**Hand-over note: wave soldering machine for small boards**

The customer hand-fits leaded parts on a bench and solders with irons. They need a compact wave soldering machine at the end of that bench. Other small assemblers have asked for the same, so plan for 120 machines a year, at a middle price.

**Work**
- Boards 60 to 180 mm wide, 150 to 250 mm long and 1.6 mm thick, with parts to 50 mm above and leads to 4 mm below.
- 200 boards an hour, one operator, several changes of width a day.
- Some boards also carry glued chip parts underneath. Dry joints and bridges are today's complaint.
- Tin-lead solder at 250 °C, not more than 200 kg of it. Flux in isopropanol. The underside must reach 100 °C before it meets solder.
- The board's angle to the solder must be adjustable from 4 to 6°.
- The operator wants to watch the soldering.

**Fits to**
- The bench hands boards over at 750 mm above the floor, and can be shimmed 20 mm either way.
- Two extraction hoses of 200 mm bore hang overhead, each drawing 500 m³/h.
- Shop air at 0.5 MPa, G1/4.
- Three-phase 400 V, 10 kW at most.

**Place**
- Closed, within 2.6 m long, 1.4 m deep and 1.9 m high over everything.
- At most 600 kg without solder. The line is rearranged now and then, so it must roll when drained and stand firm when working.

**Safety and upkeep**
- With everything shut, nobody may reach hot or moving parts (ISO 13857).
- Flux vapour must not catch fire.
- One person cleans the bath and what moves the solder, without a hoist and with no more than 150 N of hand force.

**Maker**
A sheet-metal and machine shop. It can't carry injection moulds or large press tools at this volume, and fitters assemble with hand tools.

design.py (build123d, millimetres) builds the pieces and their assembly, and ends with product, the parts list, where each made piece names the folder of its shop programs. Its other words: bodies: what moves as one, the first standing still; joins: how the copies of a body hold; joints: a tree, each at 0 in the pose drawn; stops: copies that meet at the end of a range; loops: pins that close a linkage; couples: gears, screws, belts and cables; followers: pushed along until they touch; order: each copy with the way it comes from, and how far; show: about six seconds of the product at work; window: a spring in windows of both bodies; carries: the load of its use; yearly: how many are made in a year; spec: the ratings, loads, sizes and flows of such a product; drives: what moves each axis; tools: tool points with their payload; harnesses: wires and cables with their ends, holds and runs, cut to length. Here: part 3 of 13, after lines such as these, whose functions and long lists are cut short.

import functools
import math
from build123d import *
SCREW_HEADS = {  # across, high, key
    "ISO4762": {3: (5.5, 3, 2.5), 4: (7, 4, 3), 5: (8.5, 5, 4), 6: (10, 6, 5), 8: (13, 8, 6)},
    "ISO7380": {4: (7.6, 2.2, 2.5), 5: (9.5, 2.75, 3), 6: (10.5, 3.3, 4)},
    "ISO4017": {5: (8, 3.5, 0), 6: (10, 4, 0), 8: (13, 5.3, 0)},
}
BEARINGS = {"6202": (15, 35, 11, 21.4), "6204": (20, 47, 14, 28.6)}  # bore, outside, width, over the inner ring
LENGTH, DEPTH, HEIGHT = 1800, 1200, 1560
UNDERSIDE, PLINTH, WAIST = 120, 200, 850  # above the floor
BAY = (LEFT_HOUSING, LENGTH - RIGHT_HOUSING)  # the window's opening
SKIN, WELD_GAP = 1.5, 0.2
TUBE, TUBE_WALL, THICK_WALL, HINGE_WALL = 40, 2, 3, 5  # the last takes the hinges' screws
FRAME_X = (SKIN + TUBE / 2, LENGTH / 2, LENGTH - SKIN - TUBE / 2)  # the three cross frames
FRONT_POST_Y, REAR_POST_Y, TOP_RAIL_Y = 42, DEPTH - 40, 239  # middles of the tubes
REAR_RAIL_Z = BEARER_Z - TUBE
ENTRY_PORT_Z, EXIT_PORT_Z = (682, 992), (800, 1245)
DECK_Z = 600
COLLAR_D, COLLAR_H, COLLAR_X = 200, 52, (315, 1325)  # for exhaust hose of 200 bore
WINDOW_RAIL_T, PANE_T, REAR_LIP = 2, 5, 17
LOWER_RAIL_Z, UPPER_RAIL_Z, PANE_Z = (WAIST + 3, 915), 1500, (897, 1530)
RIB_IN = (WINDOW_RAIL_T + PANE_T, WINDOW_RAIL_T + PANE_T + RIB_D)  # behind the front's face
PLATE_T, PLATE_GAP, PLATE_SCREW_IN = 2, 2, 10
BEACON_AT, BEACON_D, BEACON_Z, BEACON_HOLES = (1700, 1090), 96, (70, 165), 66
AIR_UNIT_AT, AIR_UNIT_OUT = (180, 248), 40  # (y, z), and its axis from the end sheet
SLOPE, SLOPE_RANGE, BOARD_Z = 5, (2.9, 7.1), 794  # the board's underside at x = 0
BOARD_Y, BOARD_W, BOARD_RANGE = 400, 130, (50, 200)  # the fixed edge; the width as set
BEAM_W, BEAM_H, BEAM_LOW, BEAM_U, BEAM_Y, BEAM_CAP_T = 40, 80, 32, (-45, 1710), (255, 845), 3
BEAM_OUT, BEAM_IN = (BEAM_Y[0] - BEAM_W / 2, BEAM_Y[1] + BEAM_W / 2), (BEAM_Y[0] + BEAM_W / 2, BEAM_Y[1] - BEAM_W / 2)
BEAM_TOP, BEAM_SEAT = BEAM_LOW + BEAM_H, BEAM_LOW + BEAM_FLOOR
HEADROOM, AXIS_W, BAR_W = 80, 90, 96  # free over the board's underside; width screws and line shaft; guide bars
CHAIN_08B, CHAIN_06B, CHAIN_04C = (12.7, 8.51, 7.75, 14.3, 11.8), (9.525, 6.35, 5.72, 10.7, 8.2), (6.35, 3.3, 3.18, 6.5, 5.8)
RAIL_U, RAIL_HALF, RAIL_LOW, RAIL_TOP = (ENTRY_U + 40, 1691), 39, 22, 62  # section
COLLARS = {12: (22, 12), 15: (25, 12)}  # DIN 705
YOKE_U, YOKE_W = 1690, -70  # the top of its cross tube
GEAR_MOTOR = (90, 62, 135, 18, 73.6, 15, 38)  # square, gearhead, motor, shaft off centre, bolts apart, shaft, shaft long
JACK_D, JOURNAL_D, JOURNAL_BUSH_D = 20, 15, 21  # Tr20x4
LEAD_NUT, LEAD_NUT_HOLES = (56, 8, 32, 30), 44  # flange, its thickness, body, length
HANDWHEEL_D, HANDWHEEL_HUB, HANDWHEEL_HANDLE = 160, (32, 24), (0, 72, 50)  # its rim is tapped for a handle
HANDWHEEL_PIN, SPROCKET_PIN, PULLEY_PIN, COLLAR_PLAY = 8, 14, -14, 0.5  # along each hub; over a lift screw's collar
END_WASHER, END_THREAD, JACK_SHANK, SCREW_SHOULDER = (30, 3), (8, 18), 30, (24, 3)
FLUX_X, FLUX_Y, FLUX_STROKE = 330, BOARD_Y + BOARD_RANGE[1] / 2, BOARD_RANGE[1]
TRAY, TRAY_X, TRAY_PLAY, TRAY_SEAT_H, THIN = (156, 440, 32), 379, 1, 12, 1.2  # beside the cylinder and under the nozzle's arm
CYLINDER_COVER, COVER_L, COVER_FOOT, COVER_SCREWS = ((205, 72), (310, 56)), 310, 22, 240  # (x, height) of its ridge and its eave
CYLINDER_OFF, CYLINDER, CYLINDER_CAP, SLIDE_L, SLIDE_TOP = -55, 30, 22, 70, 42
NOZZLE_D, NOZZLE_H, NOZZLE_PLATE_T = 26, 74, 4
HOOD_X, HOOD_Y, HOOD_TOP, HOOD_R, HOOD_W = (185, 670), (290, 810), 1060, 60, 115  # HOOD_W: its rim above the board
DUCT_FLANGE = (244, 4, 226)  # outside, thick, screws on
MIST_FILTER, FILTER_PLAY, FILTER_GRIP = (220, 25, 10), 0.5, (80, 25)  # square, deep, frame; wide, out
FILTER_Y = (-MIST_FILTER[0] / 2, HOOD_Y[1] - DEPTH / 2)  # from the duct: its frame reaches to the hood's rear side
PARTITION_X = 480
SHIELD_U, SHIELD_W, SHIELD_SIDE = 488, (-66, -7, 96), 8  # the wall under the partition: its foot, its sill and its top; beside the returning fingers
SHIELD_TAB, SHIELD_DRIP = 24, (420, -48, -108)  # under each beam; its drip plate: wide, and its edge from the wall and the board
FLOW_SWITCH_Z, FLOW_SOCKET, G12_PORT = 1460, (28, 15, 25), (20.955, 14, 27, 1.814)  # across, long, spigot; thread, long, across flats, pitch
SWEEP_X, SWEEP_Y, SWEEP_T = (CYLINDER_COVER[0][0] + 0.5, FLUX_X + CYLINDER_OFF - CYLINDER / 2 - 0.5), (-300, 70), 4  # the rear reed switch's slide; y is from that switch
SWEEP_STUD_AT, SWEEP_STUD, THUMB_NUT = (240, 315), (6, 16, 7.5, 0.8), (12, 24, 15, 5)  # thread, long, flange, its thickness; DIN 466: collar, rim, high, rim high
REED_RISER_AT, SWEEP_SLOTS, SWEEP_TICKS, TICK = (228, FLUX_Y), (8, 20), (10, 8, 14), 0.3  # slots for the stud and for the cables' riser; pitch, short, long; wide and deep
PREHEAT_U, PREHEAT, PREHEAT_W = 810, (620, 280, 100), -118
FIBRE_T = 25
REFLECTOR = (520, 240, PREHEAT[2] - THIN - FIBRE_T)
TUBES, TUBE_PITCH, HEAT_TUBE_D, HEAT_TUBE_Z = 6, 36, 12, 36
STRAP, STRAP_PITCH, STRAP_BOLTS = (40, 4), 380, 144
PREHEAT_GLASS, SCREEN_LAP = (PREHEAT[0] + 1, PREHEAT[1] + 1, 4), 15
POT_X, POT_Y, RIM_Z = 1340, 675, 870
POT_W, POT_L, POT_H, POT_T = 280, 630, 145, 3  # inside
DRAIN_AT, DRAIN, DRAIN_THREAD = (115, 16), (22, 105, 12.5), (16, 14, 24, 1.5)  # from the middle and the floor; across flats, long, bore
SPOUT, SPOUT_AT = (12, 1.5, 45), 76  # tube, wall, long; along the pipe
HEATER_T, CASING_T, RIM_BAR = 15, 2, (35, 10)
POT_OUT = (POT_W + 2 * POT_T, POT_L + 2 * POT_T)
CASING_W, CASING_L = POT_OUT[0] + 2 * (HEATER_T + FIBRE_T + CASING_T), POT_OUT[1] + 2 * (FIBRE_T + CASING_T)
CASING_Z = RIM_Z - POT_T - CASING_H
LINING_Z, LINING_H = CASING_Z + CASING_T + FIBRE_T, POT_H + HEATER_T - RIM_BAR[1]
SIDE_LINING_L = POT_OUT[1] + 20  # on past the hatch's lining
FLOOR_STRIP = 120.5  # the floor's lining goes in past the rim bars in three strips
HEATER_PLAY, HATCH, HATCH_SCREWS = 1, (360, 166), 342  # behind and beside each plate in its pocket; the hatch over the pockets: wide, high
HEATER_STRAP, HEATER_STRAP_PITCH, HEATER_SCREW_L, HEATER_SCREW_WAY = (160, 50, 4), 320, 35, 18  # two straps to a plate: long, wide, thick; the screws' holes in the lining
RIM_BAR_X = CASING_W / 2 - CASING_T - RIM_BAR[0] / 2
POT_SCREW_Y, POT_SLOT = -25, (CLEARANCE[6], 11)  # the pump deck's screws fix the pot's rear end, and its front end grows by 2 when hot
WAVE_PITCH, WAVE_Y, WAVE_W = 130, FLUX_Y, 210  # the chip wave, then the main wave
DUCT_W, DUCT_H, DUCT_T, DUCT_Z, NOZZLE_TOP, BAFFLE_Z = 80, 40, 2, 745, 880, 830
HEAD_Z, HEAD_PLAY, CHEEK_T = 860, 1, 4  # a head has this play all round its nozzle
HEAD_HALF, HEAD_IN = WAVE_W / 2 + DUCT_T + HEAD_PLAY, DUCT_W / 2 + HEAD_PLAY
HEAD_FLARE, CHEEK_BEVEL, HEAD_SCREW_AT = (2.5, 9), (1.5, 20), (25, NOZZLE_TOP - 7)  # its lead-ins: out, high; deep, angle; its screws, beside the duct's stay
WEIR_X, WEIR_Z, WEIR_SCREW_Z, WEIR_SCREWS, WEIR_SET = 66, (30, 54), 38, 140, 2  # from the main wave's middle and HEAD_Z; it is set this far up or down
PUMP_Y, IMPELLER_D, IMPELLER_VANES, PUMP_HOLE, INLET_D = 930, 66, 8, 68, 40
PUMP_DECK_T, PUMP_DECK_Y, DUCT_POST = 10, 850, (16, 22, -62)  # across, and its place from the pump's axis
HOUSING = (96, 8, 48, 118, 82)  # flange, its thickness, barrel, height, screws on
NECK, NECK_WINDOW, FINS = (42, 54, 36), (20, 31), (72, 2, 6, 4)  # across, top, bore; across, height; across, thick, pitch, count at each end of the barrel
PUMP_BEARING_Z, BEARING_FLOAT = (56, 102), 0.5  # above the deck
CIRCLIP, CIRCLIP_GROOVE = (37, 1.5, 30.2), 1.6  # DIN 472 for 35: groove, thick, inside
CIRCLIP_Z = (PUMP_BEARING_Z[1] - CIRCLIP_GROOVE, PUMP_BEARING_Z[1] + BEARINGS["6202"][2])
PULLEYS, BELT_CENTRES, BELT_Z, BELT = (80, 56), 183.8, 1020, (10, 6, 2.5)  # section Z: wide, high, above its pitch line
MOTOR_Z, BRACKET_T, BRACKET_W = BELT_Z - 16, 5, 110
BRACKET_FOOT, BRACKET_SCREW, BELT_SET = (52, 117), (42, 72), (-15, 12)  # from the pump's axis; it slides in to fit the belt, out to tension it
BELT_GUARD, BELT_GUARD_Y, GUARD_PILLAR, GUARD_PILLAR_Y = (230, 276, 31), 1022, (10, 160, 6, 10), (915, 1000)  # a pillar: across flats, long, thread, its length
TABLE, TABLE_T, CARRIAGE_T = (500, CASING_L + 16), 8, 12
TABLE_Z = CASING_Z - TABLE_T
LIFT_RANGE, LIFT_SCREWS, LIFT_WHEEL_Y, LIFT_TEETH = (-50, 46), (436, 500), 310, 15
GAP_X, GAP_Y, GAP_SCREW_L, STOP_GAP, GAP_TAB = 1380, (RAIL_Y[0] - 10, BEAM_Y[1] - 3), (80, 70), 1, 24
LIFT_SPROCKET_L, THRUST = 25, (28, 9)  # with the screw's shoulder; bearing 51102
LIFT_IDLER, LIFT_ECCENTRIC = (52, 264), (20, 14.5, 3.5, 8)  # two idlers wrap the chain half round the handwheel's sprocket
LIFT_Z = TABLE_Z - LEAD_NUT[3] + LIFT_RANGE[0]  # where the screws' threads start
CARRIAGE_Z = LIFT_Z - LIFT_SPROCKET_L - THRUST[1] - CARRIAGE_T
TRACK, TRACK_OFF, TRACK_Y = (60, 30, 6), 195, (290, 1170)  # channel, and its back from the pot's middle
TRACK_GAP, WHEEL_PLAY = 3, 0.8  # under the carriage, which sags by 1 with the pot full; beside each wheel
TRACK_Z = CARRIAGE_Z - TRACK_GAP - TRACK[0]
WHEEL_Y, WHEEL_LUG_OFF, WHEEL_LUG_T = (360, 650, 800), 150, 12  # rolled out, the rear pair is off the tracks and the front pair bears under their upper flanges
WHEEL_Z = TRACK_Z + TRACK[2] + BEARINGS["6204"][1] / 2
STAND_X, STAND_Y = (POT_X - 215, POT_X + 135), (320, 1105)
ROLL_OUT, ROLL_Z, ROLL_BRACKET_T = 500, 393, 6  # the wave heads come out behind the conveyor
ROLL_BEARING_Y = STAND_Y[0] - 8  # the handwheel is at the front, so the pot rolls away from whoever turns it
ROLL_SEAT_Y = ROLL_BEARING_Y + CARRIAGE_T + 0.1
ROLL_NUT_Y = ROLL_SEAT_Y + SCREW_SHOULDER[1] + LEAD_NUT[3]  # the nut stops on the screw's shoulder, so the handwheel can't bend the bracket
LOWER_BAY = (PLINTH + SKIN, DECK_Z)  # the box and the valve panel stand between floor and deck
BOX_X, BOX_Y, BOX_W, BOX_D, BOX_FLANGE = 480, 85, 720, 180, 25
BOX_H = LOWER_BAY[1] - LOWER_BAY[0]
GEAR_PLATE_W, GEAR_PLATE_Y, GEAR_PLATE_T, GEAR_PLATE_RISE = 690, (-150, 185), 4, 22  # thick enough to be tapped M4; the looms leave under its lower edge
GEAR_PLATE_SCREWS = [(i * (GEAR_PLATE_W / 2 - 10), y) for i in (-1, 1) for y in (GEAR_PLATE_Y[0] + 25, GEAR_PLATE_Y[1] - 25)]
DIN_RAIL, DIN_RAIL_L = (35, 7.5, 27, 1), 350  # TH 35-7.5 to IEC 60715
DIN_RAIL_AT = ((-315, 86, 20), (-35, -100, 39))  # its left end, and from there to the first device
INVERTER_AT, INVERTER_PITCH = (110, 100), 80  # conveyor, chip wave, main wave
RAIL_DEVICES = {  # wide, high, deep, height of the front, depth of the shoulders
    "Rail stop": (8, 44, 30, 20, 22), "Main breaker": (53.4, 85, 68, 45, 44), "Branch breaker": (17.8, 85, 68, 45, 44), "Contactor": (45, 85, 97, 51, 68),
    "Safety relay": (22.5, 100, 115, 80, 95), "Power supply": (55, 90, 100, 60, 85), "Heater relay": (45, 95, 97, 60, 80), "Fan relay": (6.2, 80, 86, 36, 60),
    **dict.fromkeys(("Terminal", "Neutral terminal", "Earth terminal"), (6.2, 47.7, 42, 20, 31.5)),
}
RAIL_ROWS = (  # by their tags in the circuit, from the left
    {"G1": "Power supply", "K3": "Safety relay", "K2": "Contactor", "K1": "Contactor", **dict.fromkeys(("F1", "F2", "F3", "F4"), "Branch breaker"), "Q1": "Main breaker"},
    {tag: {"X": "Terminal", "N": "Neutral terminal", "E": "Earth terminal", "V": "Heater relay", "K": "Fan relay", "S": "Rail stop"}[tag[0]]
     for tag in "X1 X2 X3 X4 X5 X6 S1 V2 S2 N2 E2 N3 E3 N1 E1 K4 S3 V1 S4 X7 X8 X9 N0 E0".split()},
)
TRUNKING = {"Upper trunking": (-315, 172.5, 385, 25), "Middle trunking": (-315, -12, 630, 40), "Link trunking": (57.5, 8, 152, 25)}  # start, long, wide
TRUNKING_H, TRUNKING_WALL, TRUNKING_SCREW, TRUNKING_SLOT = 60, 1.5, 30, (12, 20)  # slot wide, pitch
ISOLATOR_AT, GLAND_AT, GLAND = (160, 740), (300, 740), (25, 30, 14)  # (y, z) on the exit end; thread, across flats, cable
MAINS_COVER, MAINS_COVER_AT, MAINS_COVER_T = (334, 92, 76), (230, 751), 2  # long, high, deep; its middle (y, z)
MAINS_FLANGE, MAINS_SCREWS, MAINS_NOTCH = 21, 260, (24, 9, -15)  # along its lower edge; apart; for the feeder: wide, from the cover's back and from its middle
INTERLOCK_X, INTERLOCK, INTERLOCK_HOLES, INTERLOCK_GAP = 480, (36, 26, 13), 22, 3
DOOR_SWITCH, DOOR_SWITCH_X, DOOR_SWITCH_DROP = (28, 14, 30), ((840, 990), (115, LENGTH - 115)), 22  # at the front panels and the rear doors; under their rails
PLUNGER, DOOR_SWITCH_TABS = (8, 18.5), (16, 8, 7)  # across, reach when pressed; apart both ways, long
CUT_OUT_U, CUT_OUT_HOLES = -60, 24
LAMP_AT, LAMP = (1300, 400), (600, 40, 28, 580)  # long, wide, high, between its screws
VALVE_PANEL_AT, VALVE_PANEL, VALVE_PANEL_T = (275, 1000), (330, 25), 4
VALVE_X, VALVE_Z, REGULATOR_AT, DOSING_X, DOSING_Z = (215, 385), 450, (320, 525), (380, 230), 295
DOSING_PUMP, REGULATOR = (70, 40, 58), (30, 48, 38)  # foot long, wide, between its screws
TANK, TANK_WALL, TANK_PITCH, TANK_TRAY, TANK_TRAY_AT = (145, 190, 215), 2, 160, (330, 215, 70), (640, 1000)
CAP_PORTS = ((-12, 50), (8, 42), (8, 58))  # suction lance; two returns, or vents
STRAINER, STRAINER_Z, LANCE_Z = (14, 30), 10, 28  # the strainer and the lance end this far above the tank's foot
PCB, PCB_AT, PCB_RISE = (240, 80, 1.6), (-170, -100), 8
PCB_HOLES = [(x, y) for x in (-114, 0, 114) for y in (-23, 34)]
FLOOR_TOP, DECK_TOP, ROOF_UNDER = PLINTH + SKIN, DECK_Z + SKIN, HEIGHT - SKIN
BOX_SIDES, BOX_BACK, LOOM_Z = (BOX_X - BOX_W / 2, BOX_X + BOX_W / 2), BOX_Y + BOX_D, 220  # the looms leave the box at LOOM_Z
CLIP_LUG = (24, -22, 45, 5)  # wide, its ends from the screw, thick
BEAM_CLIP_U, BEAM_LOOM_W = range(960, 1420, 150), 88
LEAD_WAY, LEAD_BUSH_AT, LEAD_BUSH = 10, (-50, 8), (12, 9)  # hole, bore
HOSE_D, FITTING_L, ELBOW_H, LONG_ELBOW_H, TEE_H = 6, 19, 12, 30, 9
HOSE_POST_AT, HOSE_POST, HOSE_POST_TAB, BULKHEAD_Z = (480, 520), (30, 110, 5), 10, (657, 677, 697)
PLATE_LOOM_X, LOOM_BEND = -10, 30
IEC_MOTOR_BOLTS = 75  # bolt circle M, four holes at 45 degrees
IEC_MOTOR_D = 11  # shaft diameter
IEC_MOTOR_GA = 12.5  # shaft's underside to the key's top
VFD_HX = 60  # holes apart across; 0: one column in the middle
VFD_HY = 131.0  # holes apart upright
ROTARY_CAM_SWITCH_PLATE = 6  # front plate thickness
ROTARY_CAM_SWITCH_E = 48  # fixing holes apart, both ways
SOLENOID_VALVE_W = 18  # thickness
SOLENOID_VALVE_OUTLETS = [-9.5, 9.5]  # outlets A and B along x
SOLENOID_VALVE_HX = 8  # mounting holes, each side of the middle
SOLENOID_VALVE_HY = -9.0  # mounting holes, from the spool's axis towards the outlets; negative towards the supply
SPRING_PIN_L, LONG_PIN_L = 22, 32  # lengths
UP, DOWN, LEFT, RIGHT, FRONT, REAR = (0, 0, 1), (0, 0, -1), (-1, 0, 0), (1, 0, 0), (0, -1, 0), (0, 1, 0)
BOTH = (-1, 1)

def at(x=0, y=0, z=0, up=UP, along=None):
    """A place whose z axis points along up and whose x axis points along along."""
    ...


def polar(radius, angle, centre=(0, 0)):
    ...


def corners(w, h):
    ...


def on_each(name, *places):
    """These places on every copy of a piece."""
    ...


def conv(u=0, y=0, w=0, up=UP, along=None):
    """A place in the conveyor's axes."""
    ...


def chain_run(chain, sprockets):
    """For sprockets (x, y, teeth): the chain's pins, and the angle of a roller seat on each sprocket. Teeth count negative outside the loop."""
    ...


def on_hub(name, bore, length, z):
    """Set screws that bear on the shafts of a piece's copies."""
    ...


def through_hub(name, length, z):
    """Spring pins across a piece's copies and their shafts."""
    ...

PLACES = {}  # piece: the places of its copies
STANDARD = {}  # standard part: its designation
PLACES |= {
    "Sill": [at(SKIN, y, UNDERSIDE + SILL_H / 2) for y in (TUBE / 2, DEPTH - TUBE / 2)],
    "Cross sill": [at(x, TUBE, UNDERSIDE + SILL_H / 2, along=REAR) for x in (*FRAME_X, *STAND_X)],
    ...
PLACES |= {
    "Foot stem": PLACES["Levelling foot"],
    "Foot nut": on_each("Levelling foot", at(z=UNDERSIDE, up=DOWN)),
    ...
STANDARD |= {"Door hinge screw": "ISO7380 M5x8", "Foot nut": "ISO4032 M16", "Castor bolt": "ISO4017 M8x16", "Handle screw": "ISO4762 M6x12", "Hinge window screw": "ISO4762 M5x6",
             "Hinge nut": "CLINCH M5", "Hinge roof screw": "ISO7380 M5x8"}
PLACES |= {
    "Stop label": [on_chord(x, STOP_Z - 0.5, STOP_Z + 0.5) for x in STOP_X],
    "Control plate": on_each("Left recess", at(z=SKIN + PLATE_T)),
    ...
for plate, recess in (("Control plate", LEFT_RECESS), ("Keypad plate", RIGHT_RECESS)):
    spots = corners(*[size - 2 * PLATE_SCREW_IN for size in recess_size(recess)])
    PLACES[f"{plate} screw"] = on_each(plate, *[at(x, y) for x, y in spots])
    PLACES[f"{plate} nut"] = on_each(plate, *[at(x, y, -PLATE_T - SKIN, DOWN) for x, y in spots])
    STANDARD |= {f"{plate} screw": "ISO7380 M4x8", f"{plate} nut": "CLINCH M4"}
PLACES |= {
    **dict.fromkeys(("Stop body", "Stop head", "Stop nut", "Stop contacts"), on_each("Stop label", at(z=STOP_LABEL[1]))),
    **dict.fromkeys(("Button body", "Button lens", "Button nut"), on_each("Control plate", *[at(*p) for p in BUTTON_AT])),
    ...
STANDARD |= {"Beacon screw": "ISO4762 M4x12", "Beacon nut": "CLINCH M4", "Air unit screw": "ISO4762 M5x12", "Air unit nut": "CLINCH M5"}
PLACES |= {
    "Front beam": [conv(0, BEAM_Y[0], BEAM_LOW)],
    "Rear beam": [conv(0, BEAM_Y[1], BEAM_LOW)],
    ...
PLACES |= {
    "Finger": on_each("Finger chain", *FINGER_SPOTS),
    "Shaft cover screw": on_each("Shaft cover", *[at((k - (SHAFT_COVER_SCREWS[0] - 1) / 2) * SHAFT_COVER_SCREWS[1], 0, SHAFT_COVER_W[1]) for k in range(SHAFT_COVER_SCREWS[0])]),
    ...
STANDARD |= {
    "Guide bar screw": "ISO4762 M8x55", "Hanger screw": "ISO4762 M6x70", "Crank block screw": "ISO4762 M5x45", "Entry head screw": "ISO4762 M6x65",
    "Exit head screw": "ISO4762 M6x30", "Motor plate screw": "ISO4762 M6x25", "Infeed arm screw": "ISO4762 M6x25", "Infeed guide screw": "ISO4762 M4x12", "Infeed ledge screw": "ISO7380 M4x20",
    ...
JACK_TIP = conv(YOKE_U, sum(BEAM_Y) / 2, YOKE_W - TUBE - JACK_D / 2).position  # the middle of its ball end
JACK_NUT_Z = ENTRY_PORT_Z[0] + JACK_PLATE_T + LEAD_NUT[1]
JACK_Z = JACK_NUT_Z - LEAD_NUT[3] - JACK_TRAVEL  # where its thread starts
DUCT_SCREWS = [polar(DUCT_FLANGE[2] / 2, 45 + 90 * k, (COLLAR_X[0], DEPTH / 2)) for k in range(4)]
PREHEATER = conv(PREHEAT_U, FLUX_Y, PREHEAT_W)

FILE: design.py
PLACES |= {
    "Jack plate": [at(JACK_TIP.X, JACK_TIP.Y, ENTRY_PORT_Z[0])],
    "Jack screw": [at(JACK_TIP.X, JACK_TIP.Y, JACK_Z, along=FRONT)],
    "Tray seat": [at(TRAY_X, FLUX_Y, DECK_TOP)],
    "Flux tray": [at(TRAY_X, FLUX_Y, DECK_TOP + SKIN)],
    "Cylinder cover": [at(0, FLUX_Y, DECK_TOP)],
    **{name: [at(CYLINDER_COVER[0][0] - COVER_FOOT + 8, FLUX_Y + i * COVER_SCREWS / 2, z, up) for i in BOTH]
       for name, z, up in (("Cylinder cover screw", DECK_TOP + THIN, UP), ("Cylinder cover nut", DECK_Z, DOWN))},
    **dict.fromkeys(("Flux cylinder", "Flux slide"), [at(FLUX_X + CYLINDER_OFF, FLUX_Y, DECK_TOP)]),
    "Nozzle plate": [at(FLUX_X, FLUX_Y, DECK_TOP + SLIDE_TOP)],
    "Hood top": [at(COLLAR_X[0], DEPTH / 2, HOOD_TOP)],
    **{name: [at(COLLAR_X[0], y, HOOD_TOP)] for name, y in (("Hood side", HOOD_Y[0]), ("Hood back", HOOD_Y[1] - THIN))},
    "Hood partition": [at(PARTITION_X, 0, HOOD_TOP)],
    "Filter rail": [at(COLLAR_X[0] + i * (MIST_FILTER[0] / 2 + THIN + FILTER_PLAY), (DEPTH + sum(FILTER_Y)) / 2, HOOD_TOP - THIN, along=(0, -i, 0)) for i in BOTH],
    "Mist filter": [at(COLLAR_X[0], DEPTH / 2, HOOD_TOP - THIN - FILTER_PLAY - MIST_FILTER[1])],
    "Hood duct": [at(COLLAR_X[0], DEPTH / 2, HOOD_TOP + DUCT_FLANGE[1], along=REAR)],
    "Duct flange": [at(COLLAR_X[0], DEPTH / 2, z) for z in (HOOD_TOP, HEIGHT - SKIN - DUCT_FLANGE[1])],
    "Preheater casing": [PREHEATER],
    "Preheater lining": [PREHEATER * at(z=THIN)],
    "Reflector": [PREHEATER * at(z=THIN + FIBRE_T)],
    "Preheater glass": [PREHEATER * at(z=PREHEAT[2])],
    "Preheater screen": [PREHEATER * at(z=PREHEAT[2] + PREHEAT_GLASS[2] + THIN, up=DOWN)],
    "Spray shield": [conv(SHIELD_U)],
    "Shield screw": [conv(SHIELD_U + SHIELD_TAB - 10, y, BEAM_LOW - THIN, DOWN) for y in BEAM_Y],
    "Duct socket": [at(COLLAR_X[0] - COLLAR_D / 2, DEPTH / 2, FLOW_SWITCH_Z, LEFT)],
    "Airflow switch": [at(COLLAR_X[0] - COLLAR_D / 2 - FLOW_SOCKET[1], DEPTH / 2, FLOW_SWITCH_Z, LEFT)],
    "Sweep slide": [at(0, BOARD_Y + BOARD_W, DECK_TOP)],
    "Sweep stud": [at(*SWEEP_STUD_AT, DECK_TOP)],
    "Thumb nut": [at(*SWEEP_STUD_AT, DECK_TOP + SWEEP_T)],
    "Preheater strap": [PREHEATER * at(i * STRAP_PITCH / 2) for i in BOTH],
    "Strap screw": [conv(PREHEAT_U + i * STRAP_PITCH / 2, y + s * STRAP[1], AXIS_W, (0, s, 0)) for y, s in zip(BEAM_IN, (1, -1)) for i in BOTH],
    "Preheater bolt": [PREHEATER * at(u, y, 2 * THIN + FIBRE_T) for u, y in corners(STRAP_PITCH, STRAP_BOLTS)],
    "Reflector pillar": [PREHEATER * at(u, y, THIN) for u, y in corners(STRAP_PITCH, STRAP_BOLTS)],
}
PLACES |= {
    "Cylinder screw": on_each("Flux cylinder", *[at(x, y, -SKIN, DOWN) for x, y in corners(18, FLUX_STROKE + SLIDE_L + CYLINDER_CAP)]),
    "Nozzle plate screw": on_each("Nozzle plate", *[at(CYLINDER_OFF, i * 16, NOZZLE_PLATE_T) for i in BOTH]),
    "Spray valve": on_each("Nozzle plate", at(z=NOZZLE_PLATE_T)),
    "Spray valve screw": on_each("Nozzle plate", *[at(0, i * 8, 0, DOWN) for i in BOTH]),
    "Duct screw": [at(x, y, z) for z in (HOOD_TOP + DUCT_FLANGE[1], HEIGHT) for x, y in DUCT_SCREWS],
    "Hood nut": [at(x, y, HOOD_TOP - THIN, DOWN) for x, y in DUCT_SCREWS],
    "Duct nut": [at(x, y, HEIGHT - SKIN - DUCT_FLANGE[1], DOWN) for x, y in DUCT_SCREWS],
    "Preheat tube": on_each("Reflector", *[at(-REFLECTOR[0] / 2, (k - (TUBES - 1) / 2) * TUBE_PITCH, HEAT_TUBE_Z, LEFT) for k in range(TUBES)]),
}
PLACES["Preheat tube nut"] = on_each("Preheat tube", at(z=-THIN, up=DOWN))
STANDARD |= {"Strap screw": "ISO4762 M6x16", "Preheater bolt": "ISO7380 M4x8", "Cylinder screw": "ISO4762 M4x10", "Cylinder cover nut": "CLINCH M4",
             "Nozzle plate screw": "ISO4762 M4x10", "Spray valve screw": "ISO4762 M4x10", "Duct screw": "ISO7380 M5x12", "Hood nut": "CLINCH M5", "Duct nut": "CLINCH M5",
             "Preheat tube nut": "ISO4032 M12", "Shield screw": "ISO7380 M5x8"}

# ---- Places: solder station ----
WAVE_X = [POT_X + i * WAVE_PITCH / 2 for i in BOTH]
LIFT_AT = [corners(*LIFT_SCREWS)[k] for k in (1, 0, 2, 3)]
LIFT_WHEELS = [(x, y, LIFT_TEETH) for x, y in (*LIFT_AT, (0, LIFT_WHEEL_Y))]
LIFT_IDLERS = [(i * LIFT_IDLER[0], LIFT_IDLER[1], -LIFT_TEETH) for i in BOTH]
LIFT_RUN = [*LIFT_WHEELS[:4], LIFT_IDLERS[1], LIFT_WHEELS[4], LIFT_IDLERS[0]]
LIFT_PINS, RUN_SEATS = chain_run(CHAIN_06B, LIFT_RUN)
LIFT_SEATS, LIFT_IDLER_SEATS = [[RUN_SEATS[LIFT_RUN.index(wheel)] for wheel in wheels] for wheels in (LIFT_WHEELS, LIFT_IDLERS)]
LIFT_CHAIN_Z = LIFT_Z - LIFT_SPROCKET_L + 0.46 * CHAIN_06B[2]
LIFT_THREAD = LEAD_NUT[3] + LIFT_RANGE[1] - LIFT_RANGE[0]
POT = at(POT_X, POT_Y)
GAP_HEAD, GAP_HEAD_H, _ = SCREW_HEADS["ISO4017"][6]
GAP_FOOT = (conv().inverse() * Pos(GAP_X, GAP_Y[0], RIM_Z + STOP_GAP + GAP_HEAD / 2 * math.tan(math.radians(SLOPE)))).position  # (u, y, w)
GAP_TOP = BOARD_Z + (GAP_X - GAP_HEAD / 2) * math.tan(math.radians(SLOPE)) + BEAM_LOW / math.cos(math.radians(SLOPE)) - STOP_GAP
PLACES |= {
    "Stand leg": [at(x, y, PLINTH, FRONT, UP) for y in STAND_Y for x in STAND_X],
    "Stand bar": [at(STAND_X[0] - 25, y, TRACK_Z - TUBE / 2) for y in STAND_Y],
    "Pot track": [at(POT_X + i * TRACK_OFF, sum(TRACK_Y) / 2, TRACK_Z + TRACK[0] / 2, (-i, 0, 0)) for i in BOTH],
    "Roll bearing plate": [at(POT_X, ROLL_BEARING_Y, ROLL_Z)],
    "Roll screw": [at(POT_X, ROLL_SEAT_Y, ROLL_Z, REAR)],
    "Roll bracket": [at(POT_X, ROLL_NUT_Y - LEAD_NUT[1], ROLL_Z, along=LEFT)],
    "Roll bracket screw": [at(POT_X + i * 24, ROLL_NUT_Y + 22, CARRIAGE_Z - ROLL_BRACKET_T, DOWN) for i in BOTH],
    "Carriage plate": [POT * at(z=CARRIAGE_Z)],
    "Wheel lug": [at(POT_X + i * (WHEEL_LUG_OFF + WHEEL_LUG_T / 2), y, WHEEL_Z) for i in BOTH for y in WHEEL_Y],
    "Wheel pin": [at(POT_X + i * WHEEL_LUG_OFF, y, WHEEL_Z, (i, 0, 0)) for i in BOTH for y in WHEEL_Y],
    "Carriage wheel": [at(POT_X + i * (TRACK_OFF - TRACK[2] - WHEEL_PLAY - BEARINGS["6204"][2]), y, WHEEL_Z, (i, 0, 0)) for i in BOTH for y in WHEEL_Y],
    "Journal bush": [*[POT * at(x, y, CARRIAGE_Z) for x, y, _ in LIFT_WHEELS], at(POT_X, ROLL_BEARING_Y, ROLL_Z, REAR)],
    **dict.fromkeys(("Thrust bearing seat", "Thrust bearing ring"), [POT * at(x, y, CARRIAGE_Z + CARRIAGE_T) for x, y, _ in LIFT_WHEELS]),
    "Lift sprocket": [POT * at(x, y, LIFT_CHAIN_Z) * Rot(0, 0, seat) for (x, y, _), seat in zip(LIFT_WHEELS, LIFT_SEATS)],
    "Lift chain": [POT * at(z=LIFT_CHAIN_Z)],
    "Lift idler": [POT * at(x, y, LIFT_CHAIN_Z, DOWN, polar(1, seat)) for (x, y, _), seat in zip(LIFT_IDLERS, LIFT_IDLER_SEATS)],
    "Lift eccentric": [POT * at(x, y, CARRIAGE_Z + CARRIAGE_T, along=(x, abs(x), 0)) for x, y, _ in LIFT_IDLERS],
    "Lift screw": [POT * at(x, y, LIFT_Z) * Rot(0, 0, seat) for (x, y), seat in zip(LIFT_AT, LIFT_SEATS)],
    "Lift collar": [POT * at(x, y, CARRIAGE_Z - COLLAR_PLAY, DOWN, polar(1, seat)) for (x, y), seat in zip(LIFT_AT, LIFT_SEATS)],
    "Lift shaft": [POT * at(0, LIFT_WHEEL_Y, LIFT_Z) * Rot(0, 0, LIFT_SEATS[4])],
    "Lift post": [POT * at(i * LIFT_SCREWS[0] / 2, 0, CARRIAGE_Z + CARRIAGE_T) for i in BOTH],
    "Lift post screw": [POT * at(i * LIFT_SCREWS[0] / 2, 0, CARRIAGE_Z, DOWN) for i in BOTH],
    "Table bush": [POT * at(i * LIFT_SCREWS[0] / 2, 0, CASING_Z, DOWN) for i in BOTH],
    # 1 is the slope jack's, 2 to 5 lift the pot, 6 rolls it out
    "Lead nut": [at(JACK_TIP.X, JACK_TIP.Y, JACK_NUT_Z, DOWN), *[POT * at(x, y, TABLE_Z, DOWN, (-math.copysign(1, x), 0, 0)) for x, y in LIFT_AT], at(POT_X, ROLL_NUT_Y, ROLL_Z, FRONT, UP)],
    "Handwheel": [at(JACK_TIP.X, JACK_TIP.Y, JACK_Z, DOWN, FRONT), POT * at(0, LIFT_WHEEL_Y, CARRIAGE_Z - 0.1, DOWN, polar(1, LIFT_SEATS[4])),
                  at(POT_X, ROLL_BEARING_Y - 0.1, ROLL_Z, FRONT)],
    "End washer": [*[POT * at(x, y, LIFT_Z + LIFT_THREAD) for x, y in LIFT_AT], at(POT_X, ROLL_NUT_Y + ROLL_OUT, ROLL_Z, REAR)],
    "Lift table": [POT * at(z=TABLE_Z)],
    "Pot casing": [POT * at(z=CASING_Z)],
    **{name: [POT * at(0, i * (CASING_L - CASING_T) / 2, CASING_Z)] for name, i in zip(("Casing front", "Casing end"), BOTH)},
    "Rim bar": [POT * at(i * RIM_BAR_X, 0, RIM_Z - POT_T) for i in BOTH],
    "Floor lining": [POT * at(i * FLOOR_STRIP, 0, CASING_Z + CASING_T) for i in (-1, 0, 1)],
    "Side lining": [POT * at(i * (CASING_W / 2 - CASING_T), (SIDE_LINING_L - POT_OUT[1]) / 2, LINING_Z + LINING_H / 2, (-i, 0, 0)) for i in BOTH],
    "Front lining": [POT * at(0, -POT_OUT[1] / 2, LINING_Z + LINING_H / 2, FRONT)],
    "End lining": [POT * at(0, CASING_L / 2 - FIBRE_T, LINING_Z + LINING_H / 2, REAR)],
    "Heater hatch": [POT * at(0, CASING_L / 2, LINING_Z + LINING_H / 2, REAR)],
    "Heater strap": [*[POT * at(x, y, LINING_Z + LINING_H / 2, (math.copysign(1, x), 0, 0), UP) for x, y in corners(CASING_W, HEATER_STRAP_PITCH)],
                      *[POT * at(0, i * HEATER_STRAP_PITCH / 2, CASING_Z, DOWN) for i in BOTH]],
    "Floor heater": [POT * at(z=LINING_Z + HEATER_PLAY)],
    "Side heater": [POT * at(i * POT_OUT[0] / 2, 0, LINING_Z + LINING_H / 2 - HEATER_PLAY, (i, 0, 0)) for i in BOTH],
    "Pot trough": [POT * at(z=RIM_Z)],
    "Pot front": [POT * at(0, -POT_L / 2, RIM_Z, along=LEFT)],
    "Pot back": [POT * at(0, POT_L / 2, RIM_Z)],
    "Return chute": [at(POT_X + POT_W / 2, WAVE_Y, RIM_Z)],
    "Drain nut": [POT * at(DRAIN_AT[0], -POT_L / 2, RIM_Z - POT_H + DRAIN_AT[1], REAR)],
    **dict.fromkeys(("Drain pipe", "Drain spindle"), [POT * at(DRAIN_AT[0], -POT_L / 2 - POT_T, RIM_Z - POT_H + DRAIN_AT[1], FRONT, DOWN)]),
    "Pot screw": [POT * at(i * RIM_BAR_X, POT_SCREW_Y, RIM_Z) for i in BOTH],
    "Pump deck": [at(POT_X, PUMP_Y, RIM_Z)],
    "Front gap screw": [conv(GAP_FOOT.X, GAP_Y[0], GAP_FOOT.Z + GAP_HEAD_H, DOWN, REAR)],
    "Rear gap screw": [at(GAP_X, GAP_Y[1], GAP_TOP - GAP_HEAD_H, along=REAR)],
    "Gap nut": [conv(GAP_FOOT.X, GAP_Y[0], RAIL_LOW, DOWN), at(GAP_X, GAP_Y[1], RIM_Z + PUMP_DECK_T)],
    "Pump deck screw": [at(POT_X + x, PUMP_Y + y, RIM_Z + PUMP_DECK_T) for x, y in corners(2 * RIM_BAR_X, 90)],
    **dict.fromkeys(("Duct floor", "Duct wall", "Duct lid"), [at(x, PUMP_Y, DUCT_Z) for x in WAVE_X]),
    "Baffle": [at(x, WAVE_Y, BAFFLE_Z) for x in WAVE_X],
    "Duct post": [at(x + i * DUCT_POST[1], PUMP_Y + DUCT_POST[2], RIM_Z) for x in WAVE_X for i in BOTH],
    "Duct stay": [at(x, WAVE_Y - WAVE_W / 2 - DUCT_T, RIM_Z) for x in WAVE_X],
    "Duct stay screw": [at(x, POT_Y - CASING_L / 2 + 10, RIM_Z + POT_T) for x in WAVE_X],
    "Chip wave cap": [at(WAVE_X[0], WAVE_Y, HEAD_Z)],
    "Chip wave cheek": [at(WAVE_X[0], WAVE_Y + i * (HEAD_HALF + CHEEK_T / 2), HEAD_Z) for i in BOTH],
    **dict.fromkeys(("Front wave guide", "Rear wave guide", "Wave tray"), [at(WAVE_X[1], WAVE_Y, HEAD_Z)]),
    "Weir plate": [at(WAVE_X[1] + WEIR_X, WAVE_Y, HEAD_Z, RIGHT)],
    "Weir screw": [at(WAVE_X[1] + WEIR_X + DUCT_T, WAVE_Y + i * WEIR_SCREWS / 2, HEAD_Z + WEIR_SCREW_Z, RIGHT) for i in BOTH],
    "Main wave cheek": [at(WAVE_X[1], WAVE_Y + i * (HEAD_HALF + CHEEK_T / 2), HEAD_Z) for i in BOTH],
    "Wave head screw": [at(x + HEAD_SCREW_AT[0], WAVE_Y + i * (HEAD_HALF - HEAD_PLAY), HEAD_SCREW_AT[1], (0, i, 0)) for x in WAVE_X for i in BOTH],
    "Pump housing": [at(x, PUMP_Y, RIM_Z + PUMP_DECK_T, along=polar(1, 90 - i * 60)) for x, i in zip(WAVE_X, BOTH)],  # the grease nipples look outward
    "Pump shaft": [at(x, PUMP_Y, RIM_Z + PUMP_DECK_T, along=FRONT) for x in WAVE_X],

    "Impeller": [at(x, PUMP_Y, DUCT_Z + DUCT_H + 2 * DUCT_T) for x in WAVE_X],
    "Pump pulley": [at(x, PUMP_Y, BELT_Z, along=FRONT) for x in WAVE_X],
    "Pump belt": [at(x, PUMP_Y, BELT_Z, along=REAR) for x in WAVE_X],
    "Motor bracket": [at(x, PUMP_Y + BELT_CENTRES, MOTOR_Z) for x in WAVE_X],
    "Motor bracket screw": [at(x + i * BRACKET_SCREW[0], PUMP_Y + BRACKET_SCREW[1], RIM_Z + PUMP_DECK_T + BRACKET_T) for x in WAVE_X for i in BOTH],
    "Guard pillar": [at(POT_X, y, RIM_Z + PUMP_DECK_T) for y in GUARD_PILLAR_Y],
    "Belt guard": [at(POT_X, BELT_GUARD_Y, RIM_Z + PUMP_DECK_T + GUARD_PILLAR[1] + THIN, DOWN)],
    **dict.fromkeys(("Pump motor", "Pump motor cowl", "Pump motor shaft"), [at(x, PUMP_Y + BELT_CENTRES, MOTOR_Z, along=(0, -i, 0)) for x, i in zip(WAVE_X, BOTH)]),
}
PLACES |= {
    # the lift's nuts hang under the table and are screwed on from the body's side; the others stand through their plates
    "Lead nut screw": [nut * at(*polar(LEAD_NUT_HOLES / 2, 120 * k), *((LEAD_NUT[1], UP) if 0 < n <= len(LIFT_AT) else (0, DOWN))) for n, nut in enumerate(PLACES["Lead nut"]) for k in range(3)],
    "Handwheel pin": through_hub("Handwheel", LONG_PIN_L, HANDWHEEL_PIN),
    "End screw": on_each("End washer", at(z=END_WASHER[1])),
    "Drain spout": on_each("Drain pipe", at(DRAIN[0] / 2, 0, SPOUT_AT, RIGHT)),
    "Lift sprocket pin": through_hub("Lift sprocket", LONG_PIN_L, SPROCKET_PIN),
    "Lift collar pin": through_hub("Lift collar", SPRING_PIN_L, COLLARS[JOURNAL_D][1] / 2),
    "Lift eccentric screw": on_each("Lift eccentric", at(LIFT_ECCENTRIC[2], 0, -CARRIAGE_T, DOWN)),
    "Heater screw": on_each("Heater strap", at(z=HEATER_SCREW_L - CASING_T - FIBRE_T - HEATER_PLAY)),
    "Hatch screw": on_each("Heater hatch", *[at(i * HATCH_SCREWS / 2, 0, CASING_T) for i in BOTH]),
    "Duct post screw": on_each("Duct post", at(z=PUMP_DECK_T)),
    "Guard screw": on_each("Guard pillar", at(z=GUARD_PILLAR[1] + THIN)),
    "Pump screw": on_each("Pump housing", *[at(*polar(HOUSING[4] / 2, 120 * k), HOUSING[1]) for k in range(3)]),
    **dict.fromkeys(("Pump bearing inner", "Pump bearing outer"), on_each("Pump housing", *[at(z=z) for z in PUMP_BEARING_Z])),
    "Pump circlip": on_each("Pump housing", at(z=PUMP_BEARING_Z[1] - CIRCLIP[1]), at(z=CIRCLIP_Z[1])),
    "Grease nipple": PLACES["Grease nipple"] + on_each("Pump housing", at(HOUSING[2] / 2, 0, (NECK[1] + HOUSING[3]) / 2, RIGHT)),
    "Crank handle": [*PLACES["Crank handle"], PLACES["Handwheel"][2] * at(*HANDWHEEL_HANDLE)],
    "Pump pulley pin": through_hub("Pump pulley", LONG_PIN_L, PULLEY_PIN),
    "Pump motor screw": on_each("Pump motor", *[at(*polar(IEC_MOTOR_BOLTS / 2, 45 + 90 * k), BRACKET_T) for k in range(4)]),
    "Motor pulley": on_each("Pump motor", at(z=BELT_Z - MOTOR_Z, along=REAR)),
}
PLACES["Motor pulley screw"] = on_hub("Motor pulley", 2 * IEC_MOTOR_GA - IEC_MOTOR_D, 8, 0)
STANDARD |= {
    "Roll bracket screw": "ISO4017 M8x16", "Lift post screw": "ISO4762 M8x25", "Pot screw": "ISO4762 M6x12", "Pump deck screw": "ISO4762 M8x22", "Duct stay screw": "ISO4762 M5x8",
    "Heater screw": f"ISO4017 M8x{HEATER_SCREW_L}", "Hatch screw": "ISO7380 M4x8", "Gap nut": "ISO4032 M6",
    **{f"{side} gap screw": f"ISO4017 M6x{long}" for side, long in zip(("Front", "Rear"), GAP_SCREW_L)},
    "Lead nut screw": "ISO4762 M5x16", "End screw": "ISO4017 M8x16", "Duct post screw": "ISO4762 M8x22", "Pump screw": "ISO4762 M6x16",
    "Pump motor screw": "ISO4762 M5x12", "Motor pulley screw": "ISO4026 M4x8", "Lift eccentric screw": "ISO4762 M8x30", "Weir screw": "ISO7380 M4x6", "Guard screw": "ISO7380 M6x10",
}

# ---- Places: electric box, valves and tanks ----
def on_panel(x, z, along=LEFT):
    return at(x, VALVE_PANEL_AT[1], z, REAR, along)


INTERLOCK_Y, INTERLOCK_Z = RIB_IN[1] + WINDOW_RAIL_T, LOWER_RAIL_Z[0] + 15
PLACES |= {
    **dict.fromkeys(("Electric box", "Box cover"), [at(BOX_X, BOX_Y, sum(LOWER_BAY) / 2, FRONT)]),
    "Gear plate": [at(BOX_X, BOX_Y + BOX_D - GEAR_PLATE_RISE, sum(LOWER_BAY) / 2, FRONT)],
    **dict.fromkeys(("Isolator plate", "Isolator body", "Isolator knob"), [at(LENGTH, *ISOLATOR_AT, RIGHT)]),
    **dict.fromkeys(("Mains gland", "Gland nut"), [at(LENGTH, *GLAND_AT, RIGHT)]),
    "Mains cover": [at(LENGTH - SKIN - MAINS_COVER[2], *MAINS_COVER_AT, RIGHT)],
    "Mains cover screw": [at(LENGTH, MAINS_COVER_AT[0] + i * MAINS_SCREWS / 2, MAINS_COVER_AT[1] - MAINS_COVER[1] / 2 - MAINS_FLANGE + 8, RIGHT) for i in BOTH],
    "Interlock magnet": [at(INTERLOCK_X, INTERLOCK_Y, INTERLOCK_Z, REAR)],
    **dict.fromkeys(("Interlock switch", "Interlock bracket"), [at(INTERLOCK_X, INTERLOCK_Y + 2 * INTERLOCK[2] + INTERLOCK_GAP, INTERLOCK_Z, FRONT)]),
    **dict.fromkeys(("Door switch", "Door switch plunger", "Switch bracket"), [
        *[at(x, SKIN + PLUNGER[1], WAIST - TUBE - DOOR_SWITCH_DROP, FRONT) for x in DOOR_SWITCH_X[0]],
        *[at(x, DEPTH - SKIN - PLUNGER[1], REAR_RAIL_Z - TUBE / 2 - DOOR_SWITCH_DROP, REAR, LEFT) for x in DOOR_SWITCH_X[1]]]),
    **dict.fromkeys(("Lamp base", "Lamp diffuser"), [at(*LAMP_AT, HEIGHT - SKIN, DOWN)]),
    "Thermocouple": [at(POT_X, PUMP_DECK_Y + 24, RIM_Z + PUMP_DECK_T), PREHEATER * at(0, PREHEAT[1] / 2, PREHEAT[2] - 24, REAR)],
    "Thermocouple nut": [PREHEATER * at(0, PREHEAT[1] / 2 - THIN, PREHEAT[2] - 24, FRONT)],
    "Thermal cutout": [PREHEATER * at(CUT_OUT_U, PREHEAT[1] / 2, PREHEAT[2] - 30, REAR)],
    "Valve panel": [at(*VALVE_PANEL_AT, sum(LOWER_BAY) / 2, REAR, LEFT)],
    "Tank tray": [at(*TANK_TRAY_AT, LOWER_BAY[0])],
}
PLACES |= {
    "Box screw": on_each("Box cover", *[at(x, y, SKIN) for x, y in corners(BOX_W + BOX_FLANGE + 1, BOX_H - 80)])
    + on_each("Gear plate", *[at(x, y, GEAR_PLATE_T - GEAR_PLATE_RISE) for x, y in GEAR_PLATE_SCREWS]),
    "Box nut": on_each("Electric box", *[at(x, y, -SKIN, DOWN) for x, y in corners(BOX_W + BOX_FLANGE + 1, BOX_H - 80)],
                       *[at(x, y, -BOX_D - SKIN, DOWN) for x, y in GEAR_PLATE_SCREWS]),
    "Device rail": on_each("Gear plate", *[at(x, y) for x, y, _ in DIN_RAIL_AT]),
    **dict.fromkeys(("Inverter sink", "Inverter housing"), on_each("Gear plate", *[at(INVERTER_AT[0] + k * INVERTER_PITCH, INVERTER_AT[1]) for k in range(3)])),
    **{piece: on_each("Gear plate", at(x, y, along=REAR if name == "Link trunking" else RIGHT)) for name, (x, y, _, _) in TRUNKING.items() for piece in (name, f"{name} lid")},
    "Control board": on_each("Gear plate", at(*PCB_AT, PCB_RISE)),
    "Cutout nut": on_each("Thermal cutout", *[at(i * CUT_OUT_HOLES / 2, 0, -THIN, DOWN) for i in BOTH]),
    "Interlock screw": [place for name in ("Interlock switch", "Interlock magnet") for place in on_each(name, *[at(i * INTERLOCK_HOLES / 2, 0, 9) for i in BOTH])],
    "Isolator screw": on_each("Isolator plate", *[at(x, y, ROTARY_CAM_SWITCH_PLATE - 2.5) for x, y in corners(ROTARY_CAM_SWITCH_E, ROTARY_CAM_SWITCH_E)]),
    "Cutout screw": on_each("Thermal cutout", *[at(i * CUT_OUT_HOLES / 2, 0, 1) for i in BOTH]),
    "Lamp screw": on_each("Lamp base", *[at(i * LAMP[3] / 2, 0, -SKIN, DOWN) for i in BOTH]),
    "Lamp nut": on_each("Lamp base", *[at(i * LAMP[3] / 2, 0, 2) for i in BOTH]),
    # 1 sweeps the nozzle, 2 opens its needle and the atomising air
    **dict.fromkeys(("Air valve body", "Air valve ends", "Air valve coil"), [on_panel(x, VALVE_Z) for x in VALVE_X]),
    "Spray regulator": [on_panel(*REGULATOR_AT)],
    "Dosing pump": [on_panel(x, DOSING_Z) for x in DOSING_X],  # flux, cleaner
    **dict.fromkeys(("Tank", "Tank cap"), on_each("Tank tray", *[at(i * TANK_PITCH / 2, 0, THIN) for i in BOTH])),
}
PLACES |= {
    "Gear screw": on_each("Device rail", *[at(x, 0, DIN_RAIL[3]) for x in (8, DIN_RAIL_L / 2, DIN_RAIL_L - 8)]) + on_each("Inverter sink", *[at(x, y, 3) for x, y in corners(VFD_HX, VFD_HY)])
    + [place for name, (_, _, long, _) in TRUNKING.items() for place in on_each(name, *[at(x, 0, TRUNKING_WALL) for x in (TRUNKING_SCREW, long - TRUNKING_SCREW)])],
    "Board pillar": on_each("Control board", *[at(x, y, -PCB_RISE) for x, y in PCB_HOLES]),
    "Strainer": on_each("Tank cap", at(*CAP_PORTS[0], STRAINER_Z)),
    "Board screw": on_each("Control board", *[at(x, y, PCB[2]) for x, y in PCB_HOLES]),
    "Air valve screw": on_each("Air valve body", *[at(i * SOLENOID_VALVE_HX, SOLENOID_VALVE_HY, SOLENOID_VALVE_W) for i in BOTH]),
    "Valve panel screw": on_each("Dosing pump", *[at(i * DOSING_PUMP[2] / 2, 0, 3) for i in BOTH]) + on_each("Spray regulator", *[at(0, i * REGULATOR[2] / 2, 3) for i in BOTH]),
}
TAGS = {f"U{k}": f"Inverter housing-{k}" for k in (1, 2, 3)}  # tag in the circuit: copy
ON_RAILS = {}  # copy: its rail
for k, (rail, row, (_, _, x)) in enumerate(zip(PLACES["Device rail"], RAIL_ROWS, DIN_RAIL_AT), 1):
    for tag, device in [("", "Rail stop"), *row.items(), ("", "Rail stop")]:
        PLACES.setdefault(device, []).append(rail * at(x + RAIL_DEVICES[device][0] / 2, 0, DIN_RAIL[1]))
        x += RAIL_DEVICES[device][0]
        TAGS[tag] = f"{device}-{len(PLACES[device])}"
        ON_RAILS[TAGS[tag]] = f"Device rail-{k}"
STANDARD |= {"Box screw": "ISO7380 M5x8", "Box nut": "CLINCH M5", "Interlock screw": "ISO7380 M4x12", "Lamp screw": "ISO7380 M5x12", "Lamp nut": "CLINCH M5", "Gear screw": "ISO7380 M4x8",
             "Cutout screw": "ISO4762 M3x6", "Isolator screw": "ISO7380 M4x12", "Mains cover screw": "ISO7380 M4x8", "Air valve screw": "ISO4762 M3x22", "Valve panel screw": "ISO7380 M4x8",
             "Cutout nut": "CLINCH M3", "Board screw": "ISO4762 M3x6"}


# ---- Places: what holds and ends the wires and hoses ----
def in_back(x):
    return at(x, BOX_BACK, LOOM_Z, REAR)


def in_deck(x, y):
    return at(x, y, DECK_Z)


def on_floor(x, y, along=REAR):
    return at(x, y, FLOOR_TOP, UP, along)


def on_deck(x, y, along=REAR):
    return at(x, y, DECK_TOP, UP, along)


def on_entry_end(y, z, along=UP):
    return at(SKIN, y, z, RIGHT, along)


PORT_PLANE = VALVE_PANEL_AT[1] + TEE_H  # the valves' ports, the tees and the hoses between them
FEEDER_Y, ROOF_LOOM_Y, PROBE_Y, BRUSH_Y = 133, 360, 150, (350, 630)
RAIL_BACK, RAIL_MIDDLE = FRONT_POST_Y + TUBE / 2, WAIST - TUBE / 2
TUBE_SIDE = (SKIN + TUBE, ENTRY_PORT_Z[0] - TUBE / 2)  # (x, z) of the cross tube under the entry opening
WAYS_THROUGH = {
    "Loom grommet": {
        "panel exit": at(BOX_SIDES[0], 230, LOOM_Z, LEFT), "roof exit": at(BOX_SIDES[0], 180, LOOM_Z, LEFT), "feeder exit": at(BOX_SIDES[1], FEEDER_Y, LOOM_Z, RIGHT),
        "keypad exit": at(BOX_SIDES[1], 135, 370, RIGHT), "fluxer exit": in_back(350), "preheater exit": in_back(560), "conveyor exit": in_back(609), "pot exit": in_back(664),
        "panel riser": in_deck(85, 180), "roof riser": in_deck(85, 130), "preheater riser": in_deck(700, 300), "conveyor riser": in_deck(609, 330),
        "front brush riser": in_deck(58, BRUSH_Y[0]), "rear brush riser": in_deck(58, BRUSH_Y[1]), "sensor riser": in_deck(58, 295), "probe riser": in_deck(820, 760),
    },
    "Cable grommet": {
        "chip exit": in_back(735), "main exit": in_back(769), "air inlet": at(0, AIR_UNIT_AT[0] + 20 + LONG_ELBOW_H, AIR_UNIT_AT[1], RIGHT),
        "reed riser": in_deck(*REED_RISER_AT),
        "front air riser": in_deck(VALVE_X[0] - SOLENOID_VALVE_OUTLETS[1], PORT_PLANE), "rear air riser": in_deck(VALVE_X[0] - SOLENOID_VALVE_OUTLETS[0], PORT_PLANE),
        "needle riser": in_deck(VALVE_X[1] - SOLENOID_VALVE_OUTLETS[0], PORT_PLANE), "atomiser riser": in_deck(255, PORT_PLANE), "flux riser": in_deck(430, 1085),
    },
    "Panel grommet": {"panel air": at(sum(VALVE_X) / 2, VALVE_PANEL_AT[1], 230, FRONT), "panel wires": at(275, VALVE_PANEL_AT[1], 420, FRONT)},
}
TIE_ROWS = {  # the bundle's diameter, and its mounts in turn
    "feeder": (13, *[on_floor(x, FEEDER_Y, RIGHT) for x in (1280, 1580)], *[at(FRAME_X[2] - TUBE / 2, FRONT_POST_Y, z, LEFT, UP) for z in (420, 640)]),
    "pot": (16, on_floor(735, 480), on_floor(735, 720)),
    "preheater": (15, at(630, BOX_BACK + SKIN, 400, REAR, UP), on_deck(700, 440), on_deck(700, 740)),
    "conveyor": (12, on_deck(609, 560), on_deck(609, 830)),
    "beam": (12, conv(800, BEAM_OUT[1], BEAM_LOOM_W, REAR)),
    "fan": (6, conv(YOKE_U - TUBE / 2, 740, YOKE_W - TUBE / 2, LEFT)),
    "probe": (6, on_deck(820, 600), on_deck(820, 300), on_deck(360, PROBE_Y, LEFT), at(BAY[0] - SKIN, PROBE_Y, 900, LEFT, UP)),
    "panel": (16, at(BOX_SIDES[0] - SKIN, 205, 400, LEFT, UP), on_entry_end(160, 780), on_entry_end(160, 920)),
    "plate": (11, *on_each("Control plate", *[at(PLATE_LOOM_X, y, -PLATE_T, DOWN, REAR) for y in (-134, -35)])),
    "riser": (15, at(BOX_SIDES[0] - SKIN, 155, 400, LEFT, UP), on_entry_end(110, 760), on_entry_end(110, 1100), on_entry_end(220, 1320)),
    "interlock": (11, *[at(x, RAIL_BACK, RAIL_MIDDLE, REAR) for x in (130, 330, 660)]),
    "door": (13, *[at(DOOR_SWITCH_X[1][0], y, ROOF_UNDER, DOWN, REAR) for y in (650, 950)]),
    "box": (15, on_floor(250, 180, LEFT)),
    "encoder": (5, *on_each("Conveyor motor", at(-GEAR_MOTOR[0] / 2 - GEAR_MOTOR[3], 0, -GEAR_MOTOR[1] + 14, LEFT, DOWN))),
    "roof": (13, *[at(x, ROOF_LOOM_Y, ROOF_UNDER - TUBE * (x == FRAME_X[1]), DOWN) for x in (200, 460, 720, FRAME_X[1], 1080, 1340, 1600)]),
    "beacon": (13, *[at(BEACON_AT[0], y, ROOF_UNDER, DOWN, REAR) for y in (650, 950)]),
    "keypad": (9, at(FRAME_X[1] + TUBE / 2, FRONT_POST_Y, 600, RIGHT, UP), *[at(x, RAIL_BACK, RAIL_MIDDLE, REAR) for x in (1040, 1310, 1580)], at(BAY[1] + SKIN, 150, 1080, RIGHT, UP)),
    "fluxer": (14, at(350, BOX_BACK + SKIN, 420, REAR, UP), *[at(275, y, DECK_Z, DOWN, REAR) for y in (420, 680, 880)]),
    "sensor": (5, at(TUBE_SIDE[0], 295, TUBE_SIDE[1], RIGHT, UP), at(150, 295, DECK_Z, DOWN)),
    "reed": (7, at(228, FLUX_Y - 70, DECK_Z, DOWN, REAR)),
    "air": (HOSE_D, on_floor(50, 400), on_floor(50, 700)),
    "sweep": (HOSE_D, on_deck(150, 520), on_deck(VALVE_X[0], 880)),
    "spray": (HOSE_D, on_deck(HOSE_POST_AT[0], 800)),
    "brush": (10, *[at(TUBE_SIDE[0], y, TUBE_SIDE[1], RIGHT, DOWN) for y in BRUSH_Y]),
    "cleaner": (14, on_entry_end(820, 525, REAR)),
    "drain": (10, at(350, VALVE_PANEL_AT[1] - VALVE_PANEL_T, 505, FRONT)),
    "suction": (HOSE_D, on_floor(560, 1122, LEFT), on_floor(330, 1122, LEFT)),
}
TIES = {f"{name} {k}": (place, d) for name, (d, *places) in TIE_ROWS.items() for k, place in enumerate(places, 1)}
TABLE_EDGE = POT_X - TABLE[0] / 2
CLIPS = {  # the bundle runs along x, beside the screw toward -y
    "loop start": ("Loop clip", at(FRAME_X[1], 804, DECK_Z - TUBE - CLIP_LUG[3], DOWN)),
    "loop end": ("Loop clip", at(TABLE_EDGE - 18, 800, CASING_Z + CLIP_LUG[0] / 2, REAR, UP)),
    "main motor clip": ("Cable clip", at(POT_X, POT_Y + CASING_L / 2 + CLIP_LUG[2], CASING_Z + CLIP_LUG[3], UP, LEFT)),
    "motors clip": ("Motor clip", at(TABLE_EDGE + 9, 1010, CASING_Z, UP, FRONT)),
    "table clip": ("Motor clip", at(TABLE_EDGE + 9, 960, CASING_Z, UP, FRONT)),
    "heater clip 1": ("Heater clip", at(TABLE_EDGE + 20, 600, CASING_Z, UP, FRONT)),
    "heater clip 2": ("Heater clip", at(TABLE_EDGE + 20, 370, CASING_Z, UP, FRONT)),
    "probe clip": ("Probe clip", at(1205, 882, RIM_Z + PUMP_DECK_T)),
    "strap clip": ("Preheater clip", PREHEATER * at(12 - STRAP_PITCH / 2, 230, 0, UP, REAR)),
    **{f"beam clip {k}": ("Motor clip", conv(u, BEAM_Y[1] - 4, BEAM_TOP, along=LEFT)) for k, u in enumerate(BEAM_CLIP_U, 1)},  # on top, where the beam shields the loom from the bath
}
TERMINAL_BOXES = [at(POT_X + LEAD_BUSH_AT[0], POT_Y - CASING_L / 2, LINING_Z + HEATER_T, FRONT, LEFT), PREHEATER * at(-235, PREHEAT[1] / 2, 42, REAR)]  # pot, preheater
for piece, place in CLIPS.values():
    PLACES.setdefault(piece, []).append(place)
